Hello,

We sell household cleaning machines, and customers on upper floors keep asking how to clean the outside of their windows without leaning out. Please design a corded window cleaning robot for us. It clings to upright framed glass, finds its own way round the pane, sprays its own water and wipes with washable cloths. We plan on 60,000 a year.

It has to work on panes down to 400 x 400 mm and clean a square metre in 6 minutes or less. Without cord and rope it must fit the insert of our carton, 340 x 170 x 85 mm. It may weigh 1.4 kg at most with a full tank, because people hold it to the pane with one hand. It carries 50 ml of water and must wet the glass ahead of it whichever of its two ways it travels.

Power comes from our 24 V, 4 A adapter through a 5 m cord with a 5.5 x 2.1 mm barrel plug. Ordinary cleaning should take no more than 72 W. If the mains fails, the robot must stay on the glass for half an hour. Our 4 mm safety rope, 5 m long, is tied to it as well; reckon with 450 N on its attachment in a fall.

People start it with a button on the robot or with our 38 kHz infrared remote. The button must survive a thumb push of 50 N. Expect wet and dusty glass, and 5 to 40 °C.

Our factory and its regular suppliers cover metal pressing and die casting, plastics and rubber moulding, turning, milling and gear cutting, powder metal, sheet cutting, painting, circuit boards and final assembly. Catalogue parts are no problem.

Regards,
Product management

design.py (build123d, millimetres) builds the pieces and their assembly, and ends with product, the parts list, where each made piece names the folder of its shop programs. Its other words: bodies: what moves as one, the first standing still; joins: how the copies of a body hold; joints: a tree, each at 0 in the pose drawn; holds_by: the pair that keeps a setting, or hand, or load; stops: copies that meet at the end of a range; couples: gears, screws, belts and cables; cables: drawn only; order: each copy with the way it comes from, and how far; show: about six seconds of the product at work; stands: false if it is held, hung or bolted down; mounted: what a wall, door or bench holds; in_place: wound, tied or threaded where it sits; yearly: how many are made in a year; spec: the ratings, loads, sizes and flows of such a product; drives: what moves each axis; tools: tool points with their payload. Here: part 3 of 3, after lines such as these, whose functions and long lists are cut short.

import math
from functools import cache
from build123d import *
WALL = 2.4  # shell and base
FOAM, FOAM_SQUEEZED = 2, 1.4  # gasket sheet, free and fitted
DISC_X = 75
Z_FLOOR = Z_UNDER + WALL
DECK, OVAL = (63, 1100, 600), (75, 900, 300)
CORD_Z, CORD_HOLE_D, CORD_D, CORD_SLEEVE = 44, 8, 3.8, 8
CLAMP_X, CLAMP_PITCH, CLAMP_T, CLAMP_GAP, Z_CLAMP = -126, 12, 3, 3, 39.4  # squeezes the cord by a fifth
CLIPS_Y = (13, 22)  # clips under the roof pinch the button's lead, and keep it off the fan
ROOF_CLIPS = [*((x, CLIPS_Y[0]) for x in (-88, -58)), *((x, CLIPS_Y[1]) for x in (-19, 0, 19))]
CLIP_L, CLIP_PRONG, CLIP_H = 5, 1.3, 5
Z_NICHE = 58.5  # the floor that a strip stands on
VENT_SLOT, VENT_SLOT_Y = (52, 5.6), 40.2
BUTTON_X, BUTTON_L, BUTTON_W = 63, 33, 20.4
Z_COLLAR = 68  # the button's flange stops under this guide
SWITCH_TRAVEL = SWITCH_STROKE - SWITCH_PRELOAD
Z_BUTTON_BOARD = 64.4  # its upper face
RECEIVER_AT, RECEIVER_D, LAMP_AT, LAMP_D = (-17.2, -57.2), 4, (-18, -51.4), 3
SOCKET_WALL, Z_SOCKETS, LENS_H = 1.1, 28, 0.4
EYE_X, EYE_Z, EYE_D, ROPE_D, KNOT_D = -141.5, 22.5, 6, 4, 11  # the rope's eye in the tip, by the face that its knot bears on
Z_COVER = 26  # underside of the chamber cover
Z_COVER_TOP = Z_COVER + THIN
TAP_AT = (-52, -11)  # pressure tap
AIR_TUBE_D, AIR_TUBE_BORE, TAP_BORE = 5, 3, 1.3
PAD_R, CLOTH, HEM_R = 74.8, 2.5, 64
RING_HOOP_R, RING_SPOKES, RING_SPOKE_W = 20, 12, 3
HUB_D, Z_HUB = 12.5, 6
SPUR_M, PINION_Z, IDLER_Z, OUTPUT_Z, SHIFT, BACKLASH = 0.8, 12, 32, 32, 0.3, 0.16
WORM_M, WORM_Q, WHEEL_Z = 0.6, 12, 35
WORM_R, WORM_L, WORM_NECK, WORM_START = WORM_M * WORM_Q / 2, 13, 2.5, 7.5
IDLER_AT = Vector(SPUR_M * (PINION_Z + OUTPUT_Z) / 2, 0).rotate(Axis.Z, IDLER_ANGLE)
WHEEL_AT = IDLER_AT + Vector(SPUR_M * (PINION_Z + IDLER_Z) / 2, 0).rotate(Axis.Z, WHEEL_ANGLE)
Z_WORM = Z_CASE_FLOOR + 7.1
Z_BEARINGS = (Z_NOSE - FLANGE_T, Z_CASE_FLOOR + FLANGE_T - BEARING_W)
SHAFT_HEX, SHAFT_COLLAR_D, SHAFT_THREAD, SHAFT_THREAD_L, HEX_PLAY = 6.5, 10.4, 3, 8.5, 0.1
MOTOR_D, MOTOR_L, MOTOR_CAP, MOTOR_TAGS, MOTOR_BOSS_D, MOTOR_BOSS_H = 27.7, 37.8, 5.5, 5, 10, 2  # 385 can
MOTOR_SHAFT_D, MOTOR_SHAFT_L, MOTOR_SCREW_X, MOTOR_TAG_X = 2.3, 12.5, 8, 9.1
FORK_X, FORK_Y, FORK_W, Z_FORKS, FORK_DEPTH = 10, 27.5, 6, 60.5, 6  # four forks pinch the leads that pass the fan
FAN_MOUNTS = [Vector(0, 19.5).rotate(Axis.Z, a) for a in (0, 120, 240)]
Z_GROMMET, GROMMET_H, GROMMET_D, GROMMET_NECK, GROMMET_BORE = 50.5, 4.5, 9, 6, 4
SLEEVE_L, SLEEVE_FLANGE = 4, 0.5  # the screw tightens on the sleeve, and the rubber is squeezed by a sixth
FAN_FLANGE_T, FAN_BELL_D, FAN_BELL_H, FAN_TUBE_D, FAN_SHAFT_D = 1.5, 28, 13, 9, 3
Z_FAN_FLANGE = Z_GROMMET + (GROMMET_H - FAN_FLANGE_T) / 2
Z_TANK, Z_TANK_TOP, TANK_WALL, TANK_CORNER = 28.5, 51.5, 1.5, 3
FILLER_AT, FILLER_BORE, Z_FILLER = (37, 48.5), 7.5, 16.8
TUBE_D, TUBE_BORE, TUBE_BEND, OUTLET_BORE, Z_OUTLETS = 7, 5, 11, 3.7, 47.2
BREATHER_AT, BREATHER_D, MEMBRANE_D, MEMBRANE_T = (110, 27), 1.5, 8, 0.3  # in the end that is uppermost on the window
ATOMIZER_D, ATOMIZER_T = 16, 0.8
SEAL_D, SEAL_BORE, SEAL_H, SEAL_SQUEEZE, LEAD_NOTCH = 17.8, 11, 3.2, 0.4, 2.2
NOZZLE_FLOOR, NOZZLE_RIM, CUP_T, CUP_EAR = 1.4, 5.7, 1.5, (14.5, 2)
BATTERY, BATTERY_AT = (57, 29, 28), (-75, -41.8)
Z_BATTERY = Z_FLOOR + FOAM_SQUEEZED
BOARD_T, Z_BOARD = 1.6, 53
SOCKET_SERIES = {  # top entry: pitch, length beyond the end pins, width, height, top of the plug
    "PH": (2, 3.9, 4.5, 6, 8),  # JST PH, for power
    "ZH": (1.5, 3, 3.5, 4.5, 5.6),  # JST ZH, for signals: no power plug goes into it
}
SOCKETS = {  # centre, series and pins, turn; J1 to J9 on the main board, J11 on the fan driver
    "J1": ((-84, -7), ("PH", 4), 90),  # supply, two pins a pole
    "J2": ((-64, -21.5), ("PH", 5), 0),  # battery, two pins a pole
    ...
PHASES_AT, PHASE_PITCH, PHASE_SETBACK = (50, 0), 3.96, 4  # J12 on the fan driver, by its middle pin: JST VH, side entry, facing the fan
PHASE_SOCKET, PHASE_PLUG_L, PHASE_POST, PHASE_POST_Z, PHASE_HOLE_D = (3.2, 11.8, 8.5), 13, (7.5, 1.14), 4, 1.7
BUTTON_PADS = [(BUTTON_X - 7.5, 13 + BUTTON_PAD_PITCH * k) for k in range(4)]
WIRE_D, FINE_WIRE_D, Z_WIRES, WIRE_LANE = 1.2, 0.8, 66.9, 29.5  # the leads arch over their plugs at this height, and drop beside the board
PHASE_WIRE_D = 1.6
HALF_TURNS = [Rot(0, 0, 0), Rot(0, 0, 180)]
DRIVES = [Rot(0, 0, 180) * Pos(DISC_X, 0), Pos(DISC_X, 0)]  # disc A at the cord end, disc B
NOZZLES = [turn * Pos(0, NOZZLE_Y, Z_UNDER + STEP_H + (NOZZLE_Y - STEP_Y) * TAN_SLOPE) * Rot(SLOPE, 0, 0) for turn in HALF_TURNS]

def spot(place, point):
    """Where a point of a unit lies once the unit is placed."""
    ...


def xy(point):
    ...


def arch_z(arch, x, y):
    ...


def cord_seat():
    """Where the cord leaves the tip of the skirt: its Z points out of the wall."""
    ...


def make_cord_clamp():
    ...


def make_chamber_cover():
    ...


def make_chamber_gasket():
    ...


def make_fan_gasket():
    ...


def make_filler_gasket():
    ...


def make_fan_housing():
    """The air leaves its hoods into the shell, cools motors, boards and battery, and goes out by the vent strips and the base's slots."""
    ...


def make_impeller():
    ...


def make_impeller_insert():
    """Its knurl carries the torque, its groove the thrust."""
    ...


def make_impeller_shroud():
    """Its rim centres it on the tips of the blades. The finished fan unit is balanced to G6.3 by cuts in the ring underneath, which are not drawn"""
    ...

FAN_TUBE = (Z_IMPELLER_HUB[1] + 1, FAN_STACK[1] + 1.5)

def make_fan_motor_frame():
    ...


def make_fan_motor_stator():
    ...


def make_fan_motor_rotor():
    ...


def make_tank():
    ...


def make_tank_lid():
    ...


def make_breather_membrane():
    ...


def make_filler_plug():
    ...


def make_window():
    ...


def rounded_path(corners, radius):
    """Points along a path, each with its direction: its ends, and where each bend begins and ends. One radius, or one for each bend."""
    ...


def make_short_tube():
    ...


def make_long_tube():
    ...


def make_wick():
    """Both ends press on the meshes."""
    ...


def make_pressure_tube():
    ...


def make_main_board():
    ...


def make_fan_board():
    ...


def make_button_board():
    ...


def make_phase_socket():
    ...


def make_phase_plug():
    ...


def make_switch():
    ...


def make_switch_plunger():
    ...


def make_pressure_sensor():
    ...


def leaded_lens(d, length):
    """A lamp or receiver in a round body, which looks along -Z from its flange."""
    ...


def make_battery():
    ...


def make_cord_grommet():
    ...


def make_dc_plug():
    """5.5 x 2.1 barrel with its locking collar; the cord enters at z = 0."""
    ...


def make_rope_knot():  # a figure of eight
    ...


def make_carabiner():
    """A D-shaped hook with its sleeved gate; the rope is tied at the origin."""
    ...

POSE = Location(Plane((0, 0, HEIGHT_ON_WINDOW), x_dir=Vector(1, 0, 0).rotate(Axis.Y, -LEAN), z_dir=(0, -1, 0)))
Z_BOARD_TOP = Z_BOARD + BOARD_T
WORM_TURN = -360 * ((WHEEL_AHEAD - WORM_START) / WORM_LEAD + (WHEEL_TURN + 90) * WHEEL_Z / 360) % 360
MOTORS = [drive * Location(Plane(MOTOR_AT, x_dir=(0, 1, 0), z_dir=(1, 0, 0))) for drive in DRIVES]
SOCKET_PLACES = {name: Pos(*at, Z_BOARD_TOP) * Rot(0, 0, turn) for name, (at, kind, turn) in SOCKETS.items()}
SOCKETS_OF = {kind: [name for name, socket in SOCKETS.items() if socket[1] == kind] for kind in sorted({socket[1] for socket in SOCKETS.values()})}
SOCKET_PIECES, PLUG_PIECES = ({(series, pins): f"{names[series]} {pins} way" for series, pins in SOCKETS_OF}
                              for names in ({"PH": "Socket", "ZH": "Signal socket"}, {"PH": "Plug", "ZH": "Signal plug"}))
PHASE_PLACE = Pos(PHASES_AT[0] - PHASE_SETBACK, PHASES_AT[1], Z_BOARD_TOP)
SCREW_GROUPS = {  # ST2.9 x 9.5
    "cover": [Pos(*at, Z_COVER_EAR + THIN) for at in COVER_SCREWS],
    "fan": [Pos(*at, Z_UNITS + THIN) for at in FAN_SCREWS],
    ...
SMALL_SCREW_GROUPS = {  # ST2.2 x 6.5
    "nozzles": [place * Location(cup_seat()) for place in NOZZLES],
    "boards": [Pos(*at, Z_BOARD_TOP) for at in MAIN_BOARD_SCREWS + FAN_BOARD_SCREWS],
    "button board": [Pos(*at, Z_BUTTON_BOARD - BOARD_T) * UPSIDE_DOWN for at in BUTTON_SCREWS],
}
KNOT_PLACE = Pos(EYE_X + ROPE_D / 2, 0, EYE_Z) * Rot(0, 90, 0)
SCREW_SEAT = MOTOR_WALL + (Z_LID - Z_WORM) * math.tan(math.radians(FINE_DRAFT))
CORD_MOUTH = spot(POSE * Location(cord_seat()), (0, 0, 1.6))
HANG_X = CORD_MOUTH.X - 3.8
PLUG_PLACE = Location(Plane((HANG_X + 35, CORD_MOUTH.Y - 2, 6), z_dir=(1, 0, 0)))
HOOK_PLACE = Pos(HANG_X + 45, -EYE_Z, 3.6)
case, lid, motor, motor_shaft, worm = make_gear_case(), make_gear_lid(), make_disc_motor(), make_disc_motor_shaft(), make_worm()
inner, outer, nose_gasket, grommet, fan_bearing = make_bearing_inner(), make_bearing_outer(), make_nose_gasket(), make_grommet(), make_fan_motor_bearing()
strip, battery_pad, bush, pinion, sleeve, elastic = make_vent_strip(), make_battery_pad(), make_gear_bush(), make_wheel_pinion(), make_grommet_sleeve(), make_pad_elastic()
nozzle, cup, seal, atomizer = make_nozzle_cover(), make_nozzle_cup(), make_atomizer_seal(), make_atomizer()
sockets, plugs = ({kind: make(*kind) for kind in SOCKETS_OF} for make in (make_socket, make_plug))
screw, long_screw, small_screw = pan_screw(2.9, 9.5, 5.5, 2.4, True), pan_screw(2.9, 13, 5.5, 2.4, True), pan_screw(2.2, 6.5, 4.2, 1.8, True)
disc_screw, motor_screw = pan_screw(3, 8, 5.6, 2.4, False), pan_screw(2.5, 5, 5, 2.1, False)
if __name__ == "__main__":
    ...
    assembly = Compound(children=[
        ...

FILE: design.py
        *[POSE * place * Pos(0, 0, WORM_START) * Rot(0, 0, WORM_TURN) * worm for place in MOTORS],  # Worm
        *[POSE * place * Pos(x, 0, SCREW_SEAT) * motor_screw for place in MOTORS for x in (-MOTOR_SCREW_X, MOTOR_SCREW_X)],  # Motor screw
        POSE * make_chamber_cover(),  # Chamber cover-1
        POSE * Pos(0, 0, Z_COVER - FOAM) * make_chamber_gasket(),  # Chamber gasket-1
        *[POSE * drive * Pos(0, 0, Z_COVER_TOP) * nose_gasket for drive in DRIVES],  # Nose gasket
        POSE * Pos(0, 0, Z_COVER_TOP) * make_fan_gasket(),  # Fan gasket-1
        POSE * make_fan_housing(),  # Fan housing-1
        POSE * make_impeller(),  # Impeller-1
        POSE * make_impeller_insert(),  # Impeller insert-1
        POSE * make_impeller_shroud(),  # Impeller shroud-1
        POSE * make_fan_motor_frame(),  # Fan motor frame-1
        POSE * make_fan_motor_stator(),  # Fan motor stator-1
        POSE * make_fan_motor_rotor(),  # Fan motor rotor-1
        *[POSE * Pos(0, 0, z) * fan_bearing for z in (FAN_TUBE[0], FAN_TUBE[1] - 3)],  # Fan motor bearing
        *[POSE * Pos(*xy(at), Z_FAN_FLANGE + FAN_FLANGE_T) * grommet for at in FAN_MOUNTS],  # Fan grommet
        *[POSE * Pos(*xy(at), Z_GROMMET) * sleeve for at in FAN_MOUNTS],  # Grommet sleeve
        *[POSE * Pos(*xy(at), Z_GROMMET + SLEEVE_L + SLEEVE_FLANGE) * long_screw for at in FAN_MOUNTS],  # Long screw
        POSE * make_tank(),  # Tank-1
        POSE * make_tank_lid(),  # Tank lid-1
        POSE * Pos(*BREATHER_AT, Z_TANK_TOP + TANK_WALL) * make_breather_membrane(),  # Breather membrane-1
        POSE * Pos(*FILLER_AT, Z_FILLER) * make_filler_plug(),  # Filler plug-1
        POSE * Pos(*FILLER_AT, Z_TANK - FOAM) * make_filler_gasket(),  # Filler gasket-1
        POSE * make_short_tube(),  # Short water tube-1
        POSE * make_long_tube(),  # Long water tube-1
        POSE * make_wick(),  # Wick-1
        *[POSE * place * nozzle for place in NOZZLES],  # Nozzle cover
        *[POSE * place * cup for place in NOZZLES],  # Nozzle cup
        *[POSE * place * Pos(0, 0, NOZZLE_FLOOR) * seal for place in NOZZLES],  # Atomizer seal
        *[POSE * place * Pos(0, 0, NOZZLE_FLOOR + (SEAL_H - ATOMIZER_T) / 2) * atomizer for place in NOZZLES],  # Atomizer
        POSE * make_window(),  # Receiver window-1
        POSE * Pos(*RECEIVER_AT, Z_SOCKETS) * leaded_lens(RECEIVER_D, 4),  # Infrared receiver-1
        POSE * Pos(*LAMP_AT, Z_SOCKETS) * leaded_lens(LAMP_D, 5.1),  # Status lamp-1
        POSE * Pos(*BATTERY_AT, Z_BATTERY) * make_battery(),  # Battery-1
        *[POSE * Pos(*BATTERY_AT, z) * battery_pad for z in (Z_FLOOR, Z_BATTERY + BATTERY[2])],  # Battery pad
        POSE * Pos(0, 0, Z_BOARD) * make_main_board(),  # Main board-1
        POSE * Pos(0, 0, Z_BOARD) * make_fan_board(),  # Fan board-1
        POSE * Pos(0, 0, Z_BUTTON_BOARD - BOARD_T) * make_button_board(),  # Button board-1
        POSE * Pos(BUTTON_X, 0, Z_BUTTON_BOARD) * make_switch(),  # Switch-1
        POSE * Pos(BUTTON_X, 0, Z_BUTTON_BOARD) * make_switch_plunger(),  # Switch plunger-1
        POSE * Pos(*TAP_AT, Z_BOARD) * make_pressure_sensor(),  # Pressure sensor-1
        POSE * Pos(*TAP_AT, Z_COVER_TOP + 0.5) * make_pressure_tube(),  # Pressure tube-1
        *[POSE * SOCKET_PLACES[name] * sockets["PH", 2] for name in SOCKETS_OF["PH", 2]],  # Socket 2 way
        *[POSE * SOCKET_PLACES[name] * sockets["PH", 4] for name in SOCKETS_OF["PH", 4]],  # Socket 4 way
        *[POSE * SOCKET_PLACES[name] * sockets["PH", 5] for name in SOCKETS_OF["PH", 5]],  # Socket 5 way
        *[POSE * SOCKET_PLACES[name] * sockets["PH", 6] for name in SOCKETS_OF["PH", 6]],  # Socket 6 way
        *[POSE * SOCKET_PLACES[name] * plugs["PH", 2] for name in SOCKETS_OF["PH", 2]],  # Plug 2 way
        *[POSE * SOCKET_PLACES[name] * plugs["PH", 4] for name in SOCKETS_OF["PH", 4]],  # Plug 4 way
        *[POSE * SOCKET_PLACES[name] * plugs["PH", 5] for name in SOCKETS_OF["PH", 5]],  # Plug 5 way
        *[POSE * SOCKET_PLACES[name] * plugs["PH", 6] for name in SOCKETS_OF["PH", 6]],  # Plug 6 way
        *[POSE * SOCKET_PLACES[name] * sockets["ZH", 4] for name in SOCKETS_OF["ZH", 4]],  # Signal socket 4 way
        *[POSE * SOCKET_PLACES[name] * sockets["ZH", 5] for name in SOCKETS_OF["ZH", 5]],  # Signal socket 5 way
        *[POSE * SOCKET_PLACES[name] * plugs["ZH", 4] for name in SOCKETS_OF["ZH", 4]],  # Signal plug 4 way

        *[POSE * SOCKET_PLACES[name] * plugs["ZH", 5] for name in SOCKETS_OF["ZH", 5]],  # Signal plug 5 way
        POSE * PHASE_PLACE * make_phase_socket(),  # Phase socket-1
        POSE * PHASE_PLACE * make_phase_plug(),  # Phase plug-1
        *[POSE * place * screw for group in SCREW_GROUPS.values() for place in group],  # Screw
        *[POSE * place * small_screw for group in SMALL_SCREW_GROUPS.values() for place in group],  # Small screw
        POSE * Location(cord_seat()) * make_cord_grommet(),  # Cord grommet-1
        POSE * make_cord_clamp(),  # Cord clamp-1
        POSE * KNOT_PLACE * make_rope_knot(),  # Rope knot-1
        PLUG_PLACE * make_dc_plug(),  # DC plug-1
        HOOK_PLACE * make_carabiner(),  # Carabiner-1
    ])


# ---------------------------------------------------------------- the product

def point(at, place=Location()):
    """A point of the robot, or of one of its units, as it hangs on the window."""
    return [round(v, 3) for v in spot(POSE * place, at)]


def way(direction, place=Location()):
    return [round(v, 6) for v in spot(POSE * place, direction) - spot(POSE * place, (0, 0, 0))]


def copies(piece, *numbers):
    return [f"{piece}-{n}" for n in numbers]


def numbered(piece, groups):
    """The copies' names, group by group."""
    numbers = iter(range(1, 100))
    return {name: [f"{piece}-{next(numbers)}" for _ in group] for name, group in groups.items()}


def made(folder, material, finish, **more):
    return {"folder": folder, "material": material, "finish": finish, **more}


def bought(name, material, finish, grams, **more):
    return {"bought": name, "material": material, "finish": finish, "grams": grams, **more}


def put(names, direction, travel):
    return {"put": [names] if isinstance(names, str) else names, "from": direction, "travel": travel}


def wire(corners, d, colour):
    marks = rounded_path(corners, 3.1 * d)
    return {"d": d, "finish": f"{colour} plastic", "through": [["body", point(at), way(direction)] for at, direction in marks]}


def plug_pins(name):
    """For each core of a plug: where it leaves, and the top of its arch."""
    series, pins = SOCKETS[name][1]
    pitch, *_, top = SOCKET_SERIES[series]
    mouths = [spot(SOCKET_PLACES[name], (pitch * (k - (pins - 1) / 2), 0, top)) for k in range(pins)]
    return [[mouth, Vector(mouth.X, mouth.Y, Z_WIRES)] for mouth in mouths]


def lead(name, colours, route, ends, d=WIRE_D, drop=None):
    """The cores of one lead: out of their plug, down beside the board if they drop, in two rows along the route, and each to its own end."""
    cores = []
    for k, (start, colour, end) in enumerate(zip(plug_pins(name), colours.split(), ends)):
        row, side = divmod(k, 2)
        shift = Vector((-1) ** (row + side) / 2, side - 0.5, row - (len(ends) - 1) // 2 / 2) * d
        x, y = start[0].X, math.copysign(WIRE_LANE, start[0].Y)
        down = [(x, y, Z_WIRES), (x, y, drop + shift.Z)] if drop else []
        cores.append(wire([*start, *down, *(Vector(at) + shift for at in route), *end], d, colour))
    return cores


def through_forks(side, cores):
    """Past the fan, at the bottom of the forks on one side."""
    z = Z_FORKS - FORK_DEPTH + WIRE_D * cores / 4
    return [(x, side * FORK_Y, z) for x in (-FORK_X - 6, FORK_X + 6)]


def through_clips():
    """Along the roof, from end to end of each clip."""
    return [(x + dx, y, arch_z(OVAL, x, y) - WALL - CLIP_H / 2) for x, y in ROOF_CLIPS for dx in (-CLIP_L / 2 - 1, CLIP_L / 2 + 1)]


def phase_wire(k, colour):
    """From the fan motor's terminals, round one of its mounts, to the plug."""
    low, high, step, mouth = Z_FAN_FLANGE + 2.2, Z_BOARD_TOP + PHASE_POST_Z, k * (PHASE_WIRE_D + 0.1), spot(PHASE_PLACE, (-PHASE_SOCKET[0] - PHASE_PLUG_L, k * PHASE_PITCH, 0))
    y, x = step - FAN_BELL_D / 2 - 7.7, mouth.X - 7 - step
    return wire([(step, -FAN_BELL_D / 2 - 1, low), (step, y, low), (x, y, high + 1), (x, mouth.Y, high), (mouth.X, mouth.Y, high)], PHASE_WIRE_D, colour)


def motor_ends(place, z):
    tags = [spot(place, (x, 1.4, -MOTOR_L - 1.6)) for x in (MOTOR_TAG_X, -MOTOR_TAG_X)]
    return [[Vector(tag.X, tag.Y, z), tag] for tag in tags]


def atomizer_ends(place, z):
    tabs = [spot(place, (SEAL_D / 2 + 1.8, y, NOZZLE_FLOOR + SEAL_H / 2)) for y in (-0.42, 0.42)]
    return [[Vector(tab.X + math.copysign(2.9, tab.X), tab.Y, z), tab + Vector(math.copysign(2.9, tab.X), 0, 0), tab] for tab in tabs]


def from_above(points, z):
    return [[Vector(*xy(at), z), Vector(at)] for at in points]


def hanging(d, finish, start, end):
    """A cord that leaves the robot, hangs plumb, and runs along the floor to its end."""
    y, turn = end.Y, 4 * d
    return {"d": d, "finish": finish, "through": [*start, ["disc A", [HANG_X, y, turn + end.Z + 25], [0, 0, -1]], ["disc A", [HANG_X, y, turn + end.Z], [0, 0, -1]],
                                                  ["disc A", [HANG_X + turn, y, end.Z], [1, 0, 0]], ["disc A", list(end), [1, 0, 0]]]}


OUT, GLASS = way((0, 0, 1)), way((0, 0, -1))
SCREWS, SMALL_SCREWS = numbered("Screw", SCREW_GROUPS), numbered("Small screw", SMALL_SCREW_GROUPS)
SOCKET_COPIES, PLUG_COPIES = ({name: f"{pieces[kind]}-{k}" for kind, names in SOCKETS_OF.items() for k, name in enumerate(names, 1)} for pieces in (SOCKET_PIECES, PLUG_PIECES))
ON_FAN_BOARD, FROM_SHELL = ("J11",), ("J1", "J8")
SIDES = list(zip("AB", (1, 2), DRIVES, MOTORS))
CORD_SEAT, CORD_TAIL = Location(cord_seat()), Vector(CLAMP_X + 7, 0, Z_CLAMP + CLAMP_GAP / 2)
DISC_MOTOR = "brushed DC motor 385, 24 V, 11000 rpm, knurled shaft in a ball bearing"
FAN_MOTOR = "brushless fan motor 2206, 9 slots, 12 poles, 1650 KV, 12 to 24 V 45 W, two ball bearings, shaft 3 with stop collar"
BEARING = "flanged ball bearing F688-2RS, 8 x 16 x 5"
TACT_SWITCH, ROSE_GOLD = "SMD push switch with rubber dome, 6 x 6, 5 high, travel 1.3, 5.5 N", "#e6b9a2 metallic paint"


def turning_with_disc(n):
    return [f"{piece}-{n}" for piece in ("Pad", "Pad elastic", "Pad ring", "Disc", "Disc washer", "Disc screw", "Output shaft", "Output gear")] + copies("Bearing inner ring", 2 * n - 1, 2 * n)


def gearmotor_steps(side, n, motor):
    ahead, lower, upper = way((0, 0, 1), motor), 2 * n - 1, 2 * n
    return [
        {"group": f"motor {side}", "steps": [{"put": [f"Disc motor-{n}", f"Disc motor shaft-{n}"]}, put(f"Worm-{n}", ahead, 10)]},
        {"group": f"shaft {side}", "steps": [{"put": [f"Output shaft-{n}"]}, put(f"Output gear-{n}", OUT, 10)]},
        {"group": f"bushed gear {side}", "steps": [{"put": [f"Middle gear-{n}"]}, put(f"Gear bush-{lower}", GLASS, 12)]},
        {"group": f"bushed wheel {side}", "steps": [{"put": [f"Wheel pinion-{n}"]}, put(f"Worm wheel-{n}", GLASS, 8), put(f"Gear bush-{upper}", GLASS, 12)]},
        {"group": f"gearmotor {side}", "steps": [
            {"put": [f"Gear case-{n}"]}, put([f"Bearing outer ring-{lower}", f"Bearing inner ring-{lower}"], GLASS, 10),
            put([f"Bearing outer ring-{upper}", f"Bearing inner ring-{upper}"], OUT, 25), put(copies("Gear pin", lower, upper), OUT, 20), put(f"@shaft {side}", OUT, 45),
            put(f"@motor {side}", way((0, 0, -1), motor), 25), put(copies("Motor screw", lower, upper), ahead, 40), put(f"@bushed wheel {side}", OUT, 20),
            put(f"@bushed gear {side}", OUT, 20), put(f"Gear lid-{n}", OUT, 15), put(SCREWS[f"lid {side}"], OUT, 15)]},
    ]


def nozzle_steps(n, place):
    inward = way((0, 0, 1), place)
    return [{"group": f"sealed atomizer {n}", "steps": [{"put": [f"Atomizer-{n}"]}, {"put": [f"Atomizer seal-{n}"], "in_place": "opened"}]},
            {"group": f"nozzle {n}", "steps": [{"put": [f"Nozzle cover-{n}"]}, put(f"@sealed atomizer {n}", inward, 10), put(f"Nozzle cup-{n}", inward, 10)]}]


product = {
    "name": "Twin-disc window cleaning robot",
    "yearly": 60000,
    "pieces": {
        "Base": made("base", "ABS", "#4a4a4d plastic"),
        "Top shell": made("top_shell", "ABS", "white plastic"),
        "Vent strip": made("vent_strip", "ABS", ROSE_GOLD, set=True),
        "Button": made("button", "ABS", ROSE_GOLD),
        "Pad": made("pad", "fabric", "#a3a3a3 fabric"),
        "Pad elastic": bought("round elastic cord 2 mm, a ring of 300 when slack", "rubber", "#a3a3a3 fabric", 1.1),
        "Pad ring": made("pad_ring", "ABS", "black plastic"),
        "Disc": made("disc", "acetal (POM)", "black plastic"),
        "Disc washer": bought("large washer ISO 7093 M3, 3.2 x 9 x 0.8", "stainless steel 304", "stainless steel", 0.35),
        "Disc screw": {"bought": "ISO7045 M3x8", "finish": "stainless steel"},
        "Disc seal": made("disc_seal", "felt", "#8a8a86 felt"),
        "Gear case": made("gear_case", "PBT-GF30", "#2b2b2e plastic"),
        "Gear lid": made("gear_lid", "PBT-GF30", "#2b2b2e plastic"),
        "Bearing inner ring": bought(BEARING, "bearing steel", "steel", 1.2),
        "Bearing outer ring": bought(BEARING, "bearing steel", "steel", 2.9),
        "Output shaft": made("output_shaft", "cold-heading steel C10C", "zinc steel", threads=[
            {"male": False, "d": SHAFT_THREAD, "pitch": 0.5, "from": [0, 0, Z_HUB + 0.1], "to": [0, 0, Z_HUB + 0.1 + SHAFT_THREAD_L]}]),
        "Output gear": made("output_gear", "sintered steel", "steel"),
        "Middle gear": made("middle_gear", "sintered steel", "steel"),
        "Gear bush": bought("sintered bronze bush 3 x 5 x 10, soaked in oil", "sintered bronze", "bronze", 0.85),
        "Wheel pinion": made("wheel_pinion", "sintered steel", "steel"),
        "Worm wheel": made("worm_wheel", "phosphor bronze", "bronze"),
        "Gear pin": {"bought": "ISO2338 3x18"},
        "Disc motor": bought(DISC_MOTOR, "steel", "zinc steel", 75.2, threads=[
            {"male": False, "d": 2.5, "pitch": 0.45, "from": [x, 0, 0], "to": [x, 0, -3]} for x in (-MOTOR_SCREW_X, MOTOR_SCREW_X)]),
        "Disc motor shaft": bought(DISC_MOTOR, "steel", "steel", 0.48),
        "Worm": made("worm", "alloy steel 42CrMo4", "steel"),
        "Motor screw": {"bought": "ISO7045 M2.5x5"},
        "Chamber cover": made("chamber_cover", "ABS", "#66666a plastic"),
        "Chamber gasket": made("chamber_gasket", "foam", "black foam"),
        "Nose gasket": made("nose_gasket", "foam", "black foam"),
        "Fan gasket": made("fan_gasket", "foam", "black foam"),
        "Fan housing": made("fan_housing", "ABS", "#3a3a3d plastic"),
        "Impeller": made("impeller", "PA6-GF30", "#d8d2bf plastic"),
        "Impeller insert": made("impeller_insert", "brass C360", "brass"),
        "Impeller shroud": made("impeller_shroud", "PA6-GF30", "#d8d2bf plastic"),
        "Fan motor frame": bought(FAN_MOTOR, "steel", "zinc steel", 11),
        "Fan motor stator": bought(FAN_MOTOR, "copper on silicon steel", "copper", 13),
        "Fan motor rotor": bought(FAN_MOTOR, "steel", "nickel", 20),
        "Fan motor bearing": bought(FAN_MOTOR, "steel", "steel", 0.4),
        "Fan grommet": bought("rubber grommet for a 6 mm hole, 6 x 4, 1.5 mm panel", "rubber", "black rubber", 0.23),
        "Grommet sleeve": bought("flanged eyelet 4 x 4, bore 3.2, flange 8", "brass", "nickel", 0.33),
        "Tank": made("tank", "ABS", "#dfe6ea plastic"),
        "Tank lid": made("tank_lid", "ABS", "#dfe6ea plastic"),
        "Breather membrane": bought("self-adhesive vent 8 mm, water-repellent acrylic copolymer membrane", "acrylic", "white plastic", 0.02),
        "Filler plug": made("filler_plug", "silicone", "#4a4a4d rubber"),
        "Filler gasket": made("filler_gasket", "foam", "black foam"),
        "Short water tube": bought("silicone tube 5 x 7, cut to 44", "silicone", "#e8ecee rubber", 1, tube=TUBE_D),
        "Long water tube": bought("silicone tube 5 x 7, cut to 112", "silicone", "#e8ecee rubber", 2.4, tube=TUBE_D),
        "Wick": bought("round wick 3 mm of polyester felt, lifts water 150 mm, cut to 330", "felt", "white felt", 0.6),
        "Nozzle cover": made("nozzle_cover", "ABS", "#555558 plastic"),
        "Nozzle cup": made("nozzle_cup", "ABS", "#555558 plastic"),
        "Atomizer seal": made("atomizer_seal", "silicone", "white rubber"),
        "Atomizer": bought("piezo mesh atomizer 16 mm, 110 kHz, 1.5 W", "stainless steel 316", "stainless steel", 0.8),
        "Receiver window": made("receiver_window", "PC", "#505055 plastic"),
        "Infrared receiver": bought("infrared receiver 38 kHz, 3.3 V, round 4 mm", "epoxy", "black plastic", 0.2),
        "Status lamp": bought("LED 3 mm red, 10 mA", "epoxy", "red plastic", 0.1),
        "Battery": bought("lithium polymer pack 4S 14.8 V 1200 mAh, 5 A, with balancing protection board and thermistor", "lithium cell", "#2f62b5 plastic", 104),
        "Battery pad": made("battery_pad", "foam", "black foam"),
        "Main board": made("main_board", "FR4", "green"),
        "Fan board": made("fan_board", "FR4", "green"),
        "Button board": made("button_board", "FR4", "green"),
        "Switch": bought(TACT_SWITCH, "pa6", "black plastic", 0.25),
        "Switch plunger": bought(TACT_SWITCH, "pom", "grey plastic", 0.034),
        "Pressure sensor": bought("gauge pressure sensor XGZP6859D, 0 to -10 kPa, 3.3 V, SOP-6 with port", "pps", "black plastic", 0.4),
        "Pressure tube": bought("silicone tube 3 x 5, cut to 20", "silicone", "#e8ecee rubber", 0.3, tube=AIR_TUBE_D),
        **{SOCKET_PIECES["PH", pins]: bought(f"JST PH header B{pins}B-PH-K, 2 A a pin", "pa6", "#f1ead6 plastic", 0.06 * pins) for series, pins in SOCKETS_OF if series == "PH"},
        **{PLUG_PIECES["PH", pins]: bought(f"JST PH plug PHR-{pins} with crimp contacts", "pa6", "white plastic", 0.06 * pins) for series, pins in SOCKETS_OF if series == "PH"},
        **{SOCKET_PIECES["ZH", pins]: bought(f"JST ZH header B{pins}B-ZR, 1 A a pin", "pa6", "#f1ead6 plastic", 0.03 * pins) for series, pins in SOCKETS_OF if series == "ZH"},
        **{PLUG_PIECES["ZH", pins]: bought(f"JST ZH plug ZHR-{pins} with crimp contacts", "pa6", "white plastic", 0.03 * pins) for series, pins in SOCKETS_OF if series == "ZH"},
        "Phase socket": bought("JST VH header B3PS-VH, side entry, 10 A a pin", "pa6", "#f1ead6 plastic", 1),
        "Phase plug": bought("JST VH plug VHR-3N with crimp contacts", "pa6", "white plastic", 1.1),
        "Screw": {"bought": "TAPPING 2.9x9.5"},
        "Long screw": {"bought": "TAPPING 2.9x13"},
        "Small screw": {"bought": "TAPPING 2.2x6.5"},
        "Cord grommet": bought("rubber grommet with sleeve, hole 8, wall 2.5, cord 3.8", "rubber", "black rubber", 0.5),
        "Cord clamp": made("cord_clamp", "PA6-GF30", "#2b2b2e plastic"),
        "Rope knot": bought("stopper knot of the braided safety rope, 4 mm, 150 kgf", "polyester rope", "#5d5147 fabric", 0.4),  # it is tied in the rope's own end
        "DC plug": bought("DC barrel plug 5.5 x 2.1 with locking collar, 24 V 5 A", "pvc", "black plastic", 6),
        "Carabiner": bought("carabiner 60 x 5 with screw gate, 150 kgf", "aluminium", "chrome", 9),
    },
    "bodies": {
        "disc A": turning_with_disc(1) + ["DC plug-1", "Carabiner-1"],
        "body": [
            *(f"{piece}-1" for piece in (
                "Base", "Top shell", "Chamber cover", "Chamber gasket", "Fan gasket", "Fan housing", "Fan motor frame", "Fan motor stator", "Tank", "Tank lid", "Filler plug",
                "Breather membrane", "Short water tube", "Long water tube", "Receiver window", "Infrared receiver", "Status lamp", "Battery", "Main board", "Fan board", "Button board", "Switch",
                "Pressure sensor", "Pressure tube", "Filler gasket", "Wick", "Phase socket", "Phase plug", "Cord grommet", "Cord clamp", "Rope knot")),
            *(f"{piece}-{n}" for n in (1, 2) for piece in (
                "Vent strip", "Disc seal", "Gear case", "Gear lid", "Disc motor", "Nose gasket", "Fan motor bearing", "Nozzle cover", "Nozzle cup",
                "Atomizer seal", "Atomizer", "Battery pad")),
            *(f"{piece}-{n}" for n in (1, 2, 3, 4) for piece in ("Bearing outer ring", "Gear pin", "Motor screw")),
            *(f"{piece}-{n}" for n in (1, 2, 3) for piece in ("Fan grommet", "Grommet sleeve", "Long screw")),
            *SOCKET_COPIES.values(), *PLUG_COPIES.values(), *(name for group in (*SCREWS.values(), *SMALL_SCREWS.values()) for name in group)],
        "disc B": turning_with_disc(2),
        **{f"{name} {side}": names for side, n, _, _ in SIDES for name, names in (
            ("middle gear", [f"Middle gear-{n}", f"Gear bush-{2 * n - 1}"]), ("worm wheel", [f"Worm wheel-{n}", f"Wheel pinion-{n}", f"Gear bush-{2 * n}"]),
            ("worm", [f"Worm-{n}", f"Disc motor shaft-{n}"]))},
        "fan": ["Fan motor rotor-1", "Impeller-1", "Impeller insert-1", "Impeller shroud-1"],
        "button": ["Button-1", "Switch plunger-1"],
    },
    "joins": [
        # The welds are ultrasonic. The glue is retaining compound on output gear and worm wheel, whose hexagon and spline carry the torque, and threadlocker on the screws
        *([f"{a}-{n}", f"{b}-{n}", how] for n in (1, 2) for a, b, how in (
            ("Output gear", "Output shaft", "glue"), ("Disc screw", "Output shaft", "glue"), ("Worm wheel", "Wheel pinion", "glue"), ("Pad elastic", "Pad", "sew"),
            ("Worm", "Disc motor shaft", "press"), ("Pad ring", "Disc", "snap"), ("Nozzle cup", "Nozzle cover", "weld"))),
        *([f"Gear bush-{k}", f"{gear}-{n}", "press"] for n in (1, 2) for k, gear in ((2 * n - 1, "Middle gear"), (2 * n, "Wheel pinion"))),
        # The pins are only a push fit in the moulded case: the lid holds their other ends and keeps them in
        *([f"{piece}-{k}", f"Gear case-{(k + 1) // 2}", "press"] for k in (1, 2, 3, 4) for piece in ("Bearing outer ring", "Gear pin")),
        *([f"Motor screw-{k}", f"Disc motor-{(k + 1) // 2}", "glue"] for k in (1, 2, 3, 4)),
        # Felt, foam and membrane stick by their own adhesive backs
        *([f"{a}-{n}", f"{b}-1", how] for n in (1, 2) for a, b, how in (("Vent strip", "Top shell", "stake"), ("Disc seal", "Base", "glue"), ("Battery pad", "Battery", "glue"))),
        ["Filler gasket-1", "Tank-1", "glue"],
        *([gasket, "Chamber cover-1", "glue"] for gasket in ("Chamber gasket-1", "Fan gasket-1", "Nose gasket-1", "Nose gasket-2")),
        # The tubes are pushed over their spigots and the filler plug into its neck; they pull off by hand
        *([f"{a}-1", f"{b}-1", how] for a, b, how in (
            ("Impeller", "Impeller insert", "overmould"), ("Impeller insert", "Fan motor rotor", "press"),
            ("Impeller shroud", "Impeller", "weld"), ("Tank lid", "Tank", "weld"), ("Filler plug", "Tank", "press"),
            ("Short water tube", "Tank", "press"), ("Long water tube", "Tank", "press"), ("Short water tube", "Nozzle cup", "press"),
            ("Pressure tube", "Chamber cover", "press"), ("Pressure tube", "Pressure sensor", "press"), ("Pressure sensor", "Main board", "solder"),
            ("Switch", "Button board", "solder"), ("Receiver window", "Base", "glue"), ("Infrared receiver", "Receiver window", "glue"),
            ("Status lamp", "Receiver window", "glue"), ("Breather membrane", "Tank lid", "glue"), ("Cord grommet", "Top shell", "snap"))),
        ["Long water tube-1", "Nozzle cup-2", "press"], *(["Wick-1", cup, "press"] for cup in copies("Nozzle cup", 1, 2)),
        ["Phase socket-1", "Fan board-1", "solder"], ["Phase plug-1", "Phase socket-1", "press"],
        *([copy, "Fan board-1" if name in ON_FAN_BOARD else "Main board-1", "solder"] for name, copy in SOCKET_COPIES.items()),
        *([PLUG_COPIES[name], copy, "press"] for name, copy in SOCKET_COPIES.items()),  # a friction lock, which pulls out by hand
    ],
    "joints": [
        {"name": "disc A", "type": "hinge", "on": "disc A", "moves": "body", "at": point((-DISC_X, 0, Z_BEARINGS[1])), "axis": GLASS},
        {"name": "disc B", "type": "hinge", "on": "body", "moves": "disc B", "at": point((DISC_X, 0, Z_BEARINGS[1])), "axis": OUT},
        {"name": "fan", "type": "hinge", "on": "body", "moves": "fan", "at": point((0, 0, Z_FAN_FLANGE)), "axis": OUT},
        *({"name": f"{name} {side}", "type": "hinge", "on": "body", "moves": f"{name} {side}", "at": at, "axis": axis} for side, _, drive, motor in SIDES for name, at, axis in (
            ("middle gear", point((*xy(IDLER_AT), Z_WORM), drive), OUT), ("worm wheel", point((*xy(WHEEL_AT), Z_WORM), drive), OUT),
            ("worm", point((0, 0, 0), motor), way((0, 0, 1), motor)))),
        {"name": "button", "type": "slide", "on": "body", "moves": "button", "at": point((BUTTON_X, 0, Z_COLLAR)), "axis": GLASS, "range": [0, SWITCH_TRAVEL],
         "holds_by": ["Switch plunger-1", "Switch-1"]},  # it keeps no setting: the switch's dome pushes it back up
    ],
    "stops": [{"joint": "button", "at": 0, "between": ["Button-1", "Top shell-1"]}, {"joint": "button", "at": SWITCH_TRAVEL, "between": ["Switch plunger-1", "Switch-1"]}],
    "couples": [{"follows": f"{follower} {side}", "drive": f"{driver} {side}", "ratio": ratio, "between": [f"{a}-{n}", f"{b}-{n}"]} for side, n, _, _ in SIDES
                for follower, driver, ratio, a, b in (("middle gear", "disc", -OUTPUT_Z / PINION_Z, "Middle gear", "Output gear"),
                                                      ("worm wheel", "middle gear", -IDLER_Z / PINION_Z, "Wheel pinion", "Middle gear"),
                                                      ("worm", "worm wheel", -WHEEL_Z, "Worm", "Worm wheel"))],
    "drives": [
        *({"joint": f"disc {side}", "by": [f"Disc motor-{n}", f"Disc motor shaft-{n}"], "rated": 1.15, "peak": 2.5, "speed": 215, "brake": False} for side, n, _, _ in SIDES),
        {"joint": "fan", "by": ["Fan motor stator-1", "Fan motor rotor-1"], "rated": 0.015, "peak": 0.022, "speed": 120000, "brake": False},
    ],
    "tools": [{"on": "Pad-2", "at": point((DISC_X, 0, 0)), "payload_kg": 0.05}],
    # Rails: 24 V 4 A from the outside adapter (cord, J1, fuse 5 A), or 14.8 V 2.3 A from the battery (J2, fuse 4 A), meet through two diodes in VBUS.
    # Cleaning takes 2.8 A from the adapter, a pad at the frame 3.3 A, and both 3.8 A. On the battery only the fan runs.
    # The battery lies behind a transistor, which the button turns on and the controller holds on; switched off, it loses under 0.1 mA.
    # It is charged with 0.5 A to 16.75 V by a step-down charger, only while the robot is not cleaning and its thermistor allows.
    # 3.3 V 0.1 A comes from VBUS by a step-down converter and feeds controller, gyro, pressure sensor, receiver and lamps.
    # Disc motors, 0.7 A, 1.2 A at most: an H-bridge with shunt each on the main board, J4 and J5. They have no brake and no encoder.
    # Fan motor, 1.2 A from the adapter or 2.3 A from the battery: sensorless driver for 4000 Hz and 8 A on the fan board (J12), fed and set through J3 and J11.
    # Atomizers, 0.1 A: a switched coil and a blocking capacitor each, J6 and J7. Button and its lamps: J8. Receiver and status lamp: J9.
    # Supply (J1), battery (J2), fan (J3), button (J8) and receiver (J9) each have a plug of their own series or pin count.
    # The button starts the robot and stops the discs; held for 3 s it stops the fan and switches off. An emergency stop would drop the robot, and there is none.
    "cables": [
        hanging(CORD_D, "black rubber", [*(["body", point(CORD_TAIL - Vector(x, 0, 0)), way((-1, 0, 0))] for x in (0, 11)),
                                         *(["body", point((0, 0, z), CORD_SEAT), way((0, 0, 1), CORD_SEAT)] for z in (-CORD_SLEEVE, 1.6)),
                                         ["body", [HANG_X, CORD_MOUTH.Y - 2, CORD_MOUTH.Z - 11], [0, 0, -1]]], PLUG_PLACE.position),
        hanging(ROPE_D, "#5d5147 fabric", [["body", point((0, 0, -ROPE_D / 2), KNOT_PLACE), way((0, 0, -1), KNOT_PLACE)],
                                           ["body", point((EYE_X - 4.5, 0, EYE_Z)), way((-1, 0, 0))],
                                           ["body", [HANG_X, -EYE_Z, CORD_MOUTH.Z - 12], [0, 0, -1]]], HOOK_PLACE.position - Vector(2.5, 0, 0)),
        # The leads of cord and button have loops in the tip, so that they are plugged in last, with the shell held 100 above the base
        *lead("J1", "red red black black", [(-97, -8, Z_WIRES - 1.1), (-97, -9, 51), (-101, -15, 33), (-114, -38, 33), (-122, -34, 43), (-110, -16, 43), CORD_TAIL + Vector(9, 0, 0), CORD_TAIL], [[]] * 4),
        *lead("J2", "red red white black black", [(-41, -WIRE_LANE, 49.5)],
              [[(-41, y, 44), (-41, y, 34), (BATTERY_AT[0] + BATTERY[0] / 2, y, 34)] for y in (-43, -41.5, -40, -38.5, -37)], drop=49.5),
        *lead("J3", "red red black black blue yellow", [(-33, FORK_Y, Z_WIRES - 1), *through_forks(1, 6), (27, FORK_Y - 1, Z_WIRES)], [pin[::-1] for pin in plug_pins("J11")]),
        *lead("J4", "red black", [(-47, WIRE_LANE, 53.4)], motor_ends(MOTORS[0], 53.4), drop=53.4),
        *lead("J5", "red black", [(-26, -FORK_Y, Z_WIRES), *through_forks(-1, 2), (31, -FORK_Y, 54)], motor_ends(MOTORS[1], 53.4)),
        *lead("J6", "red black", [(-31, WIRE_LANE, 55.3), (-31, 47.5, 55.3), (-12, 47.5, 44), (-6, 58, 35)], atomizer_ends(NOZZLES[0], 35), FINE_WIRE_D, 55.3),
        *lead("J7", "red black", [(-31, -WIRE_LANE, 55), (-31, -47.5, 46)], atomizer_ends(NOZZLES[1], 42), FINE_WIRE_D, 55),
        *lead("J8", "white black red blue", [(-96, 5, Z_WIRES - 1.5), (-97, 5, 55), (-107, 3, 52.5), (-113, 6, 47), (-114, 8, 33), (-116, 28, 33), (-116, 28, 46), (-113, CLIPS_Y[0], 51),
                                             (-103, CLIPS_Y[0], 55), (-97, CLIPS_Y[0], 63), *through_clips(), (44, 19, Z_WIRES + 1.5)],
              from_above([(*at, Z_BUTTON_BOARD) for at in BUTTON_PADS], Z_WIRES + 1), FINE_WIRE_D),
        *lead("J9", "red yellow black black white", [(-36, -WIRE_LANE, 52.5), (-36, -53, 40)],
              from_above([(RECEIVER_AT[0] + x, RECEIVER_AT[1], Z_SOCKETS + 4) for x in (-1.3, 0, 1.3)] + [(LAMP_AT[0] + x, LAMP_AT[1], Z_SOCKETS + 4) for x in (1, -1)], 38), FINE_WIRE_D, 52.5),
        *(phase_wire(k, colour) for k, colour in ((-1, "yellow"), (0, "green"), (1, "blue"))),
    ],
    "order": [
        *(step for side, n, _, motor in SIDES for step in gearmotor_steps(side, n, motor)),
        *(step for n, place in enumerate(NOZZLES, 1) for step in nozzle_steps(n, place)),
        {"group": "window", "steps": [{"put": ["Receiver window-1"]}, put(["Infrared receiver-1", "Status lamp-1"], OUT, 10)]},
        {"group": "cover", "steps": [{"put": ["Chamber cover-1"]}, put("Chamber gasket-1", GLASS, 10), put(["Fan gasket-1", *copies("Nose gasket", 1, 2)], OUT, 10)]},
        {"group": "impeller", "steps": [{"put": ["Impeller insert-1"]}, put("Impeller-1", GLASS, 10), put("Impeller shroud-1", GLASS, 10)]},  # it is moulded round the insert
        {"group": "fan motor", "steps": [{"put": ["Fan motor frame-1", "Fan motor stator-1", "Fan motor rotor-1", *copies("Fan motor bearing", 1, 2)]},
                                         put(copies("Fan grommet", 1, 2, 3), OUT, 20), put(copies("Grommet sleeve", 1, 2, 3), OUT, 20)]},
        {"group": "fan unit", "steps": [{"put": ["Fan housing-1"]}, put("@fan motor", OUT, 30), put(copies("Long screw", 1, 2, 3), OUT, 30),
                                        put("@impeller", GLASS, 20)]},  # the impeller is pressed on while the shaft's other end lies on the anvil; then it is balanced
        {"group": "tank", "steps": [{"put": ["Tank-1"]}, put("Tank lid-1", OUT, 10), put("Breather membrane-1", OUT, 5), put("Filler gasket-1", GLASS, 12)]},
        {"group": "battery", "steps": [{"put": ["Battery-1"]}, put("Battery pad-1", GLASS, 5), put("Battery pad-2", OUT, 5)]},
        {"group": "main board", "steps": [{"put": ["Main board-1"]}, put([copy for name, copy in SOCKET_COPIES.items() if name not in ON_FAN_BOARD], OUT, 10),
                                          put("Pressure sensor-1", GLASS, 10), put("Pressure tube-1", GLASS, 10)]},
        {"group": "fan board", "steps": [{"put": ["Fan board-1"]}, put([*(SOCKET_COPIES[name] for name in ON_FAN_BOARD), "Phase socket-1"], OUT, 10)]},
        {"group": "button board", "steps": [{"put": ["Button board-1"]}, put(["Switch-1", "Switch plunger-1"], OUT, 10)]},
        # The cord goes through the grommet with bare crimps before it is clamped, and gets its plug after
        {"group": "shell", "steps": [{"put": ["Top shell-1"]}, put(copies("Vent strip", 1, 2), OUT, 25), put("Button-1", GLASS, 50), put("@button board", GLASS, 50),
                                     put(SMALL_SCREWS["button board"], GLASS, 40), put("Cord grommet-1", way((0, 0, -1), CORD_SEAT), 5),
                                     put("Cord clamp-1", GLASS, 15), put(SCREWS["cord clamp"], GLASS, 20)]},
        *(step for side, n, _, _ in SIDES for step in (  # the hem is stretched over the ring
            {"group": f"hemmed pad {side}", "steps": [{"put": [f"Pad-{n}"]}, put(f"Pad elastic-{n}", OUT, 5)]},
            {"group": f"pad {side}", "steps": [{"put": [f"Pad ring-{n}"]}, put(f"@hemmed pad {side}", GLASS, 15)]})),
        {"put": ["Base-1"]},
        put("@window", GLASS, 15), put("@nozzle 1", OUT, 25), put("@nozzle 2", OUT, 25), put(SMALL_SCREWS["nozzles"], OUT, 20), put("Rope knot-1", OUT, 20),
        put("@cover", OUT, 30), put(SCREWS["cover"], OUT, 25),
        put("@fan unit", OUT, 30), put(SCREWS["fan"], OUT, 40),
        put("@gearmotor A", OUT, 55), put("@gearmotor B", OUT, 55), put(SCREWS["feet"], OUT, 45),
        put("@tank", OUT, 55), put(SCREWS["tank"], GLASS, 15), put("Filler plug-1", GLASS, 25),
        {"put": ["Wick-1"], "in_place": "threaded"},  # it is laid round its posts before the tank's lid is welded; here its ends go through the tubes into the cups
        {"put": ["Short water tube-1", "Long water tube-1"], "in_place": "threaded"},
        put("@battery", OUT, 50), put("@main board", OUT, 40), put("@fan board", OUT, 20), put(SMALL_SCREWS["boards"], OUT, 20),
        put("Phase plug-1", way((-1, 0, 0)), 8), put([copy for name, copy in PLUG_COPIES.items() if name not in FROM_SHELL], OUT, 12),
        put([PLUG_COPIES[name] for name in FROM_SHELL], OUT, 12), put("@shell", OUT, 100), put(SCREWS["housing"], GLASS, 40),
        put(copies("Disc seal", 1, 2), GLASS, 12), put(copies("Disc", 1, 2), GLASS, 15), put(copies("Disc washer", 1, 2), GLASS, 6), put(copies("Disc screw", 1, 2), GLASS, 15),
        put("@pad A", GLASS, 15), put("@pad B", GLASS, 15),
        put(["DC plug-1", "Carabiner-1"], [0, 0, 1], 15),  # they come on their cord and rope, which are threaded in from outside before the shell goes on
    ],
    "show": [
        {"move": {"button": SWITCH_TRAVEL}, "seconds": 0.2},
        {"move": {"button": 0, "fan": 720}, "seconds": 0.4},
        {"move": {"disc A": -45, "disc B": -450, "fan": 4320}, "seconds": 2.3, "steady": True},
        {"move": {"disc A": -10, "disc B": -100, "fan": 7200}, "seconds": 1.8, "steady": True},
        {"move": {"disc A": -40, "disc B": -400, "fan": 9720}, "seconds": 1.6, "steady": True},
    ],
    "stands": False,
    "mounted": ["Pad-1"],  # nothing is fixed: suction holds both pads on the glass
    "spec": {
        "grams": 1160,
        "volts": 24, "watts": 72, "run_hours": 0.5,  # the most that it takes in cleaning, and the time that the battery holds it on the glass
        "loads": [{"joint": "disc B", "newton_metres": 2.5}, {"joint": "button", "newtons": 50}],
        "flows": [
            *({"of": "air", "bar": 0.03, "in": point((0, RING_HOOP_R / 2, CLOTH + 1), drive), "out": point((0, VENT_SLOT_Y, Z_NICHE + 2), turn)} for drive, turn in zip(DRIVES, HALF_TURNS)),
            *({"of": "water", "bar": 0.01, "in": point((*FILLER_AT, Z_TANK)), "out": point((0, 0, NOZZLE_RIM - 1), place)} for place in NOZZLES)],
    },
}
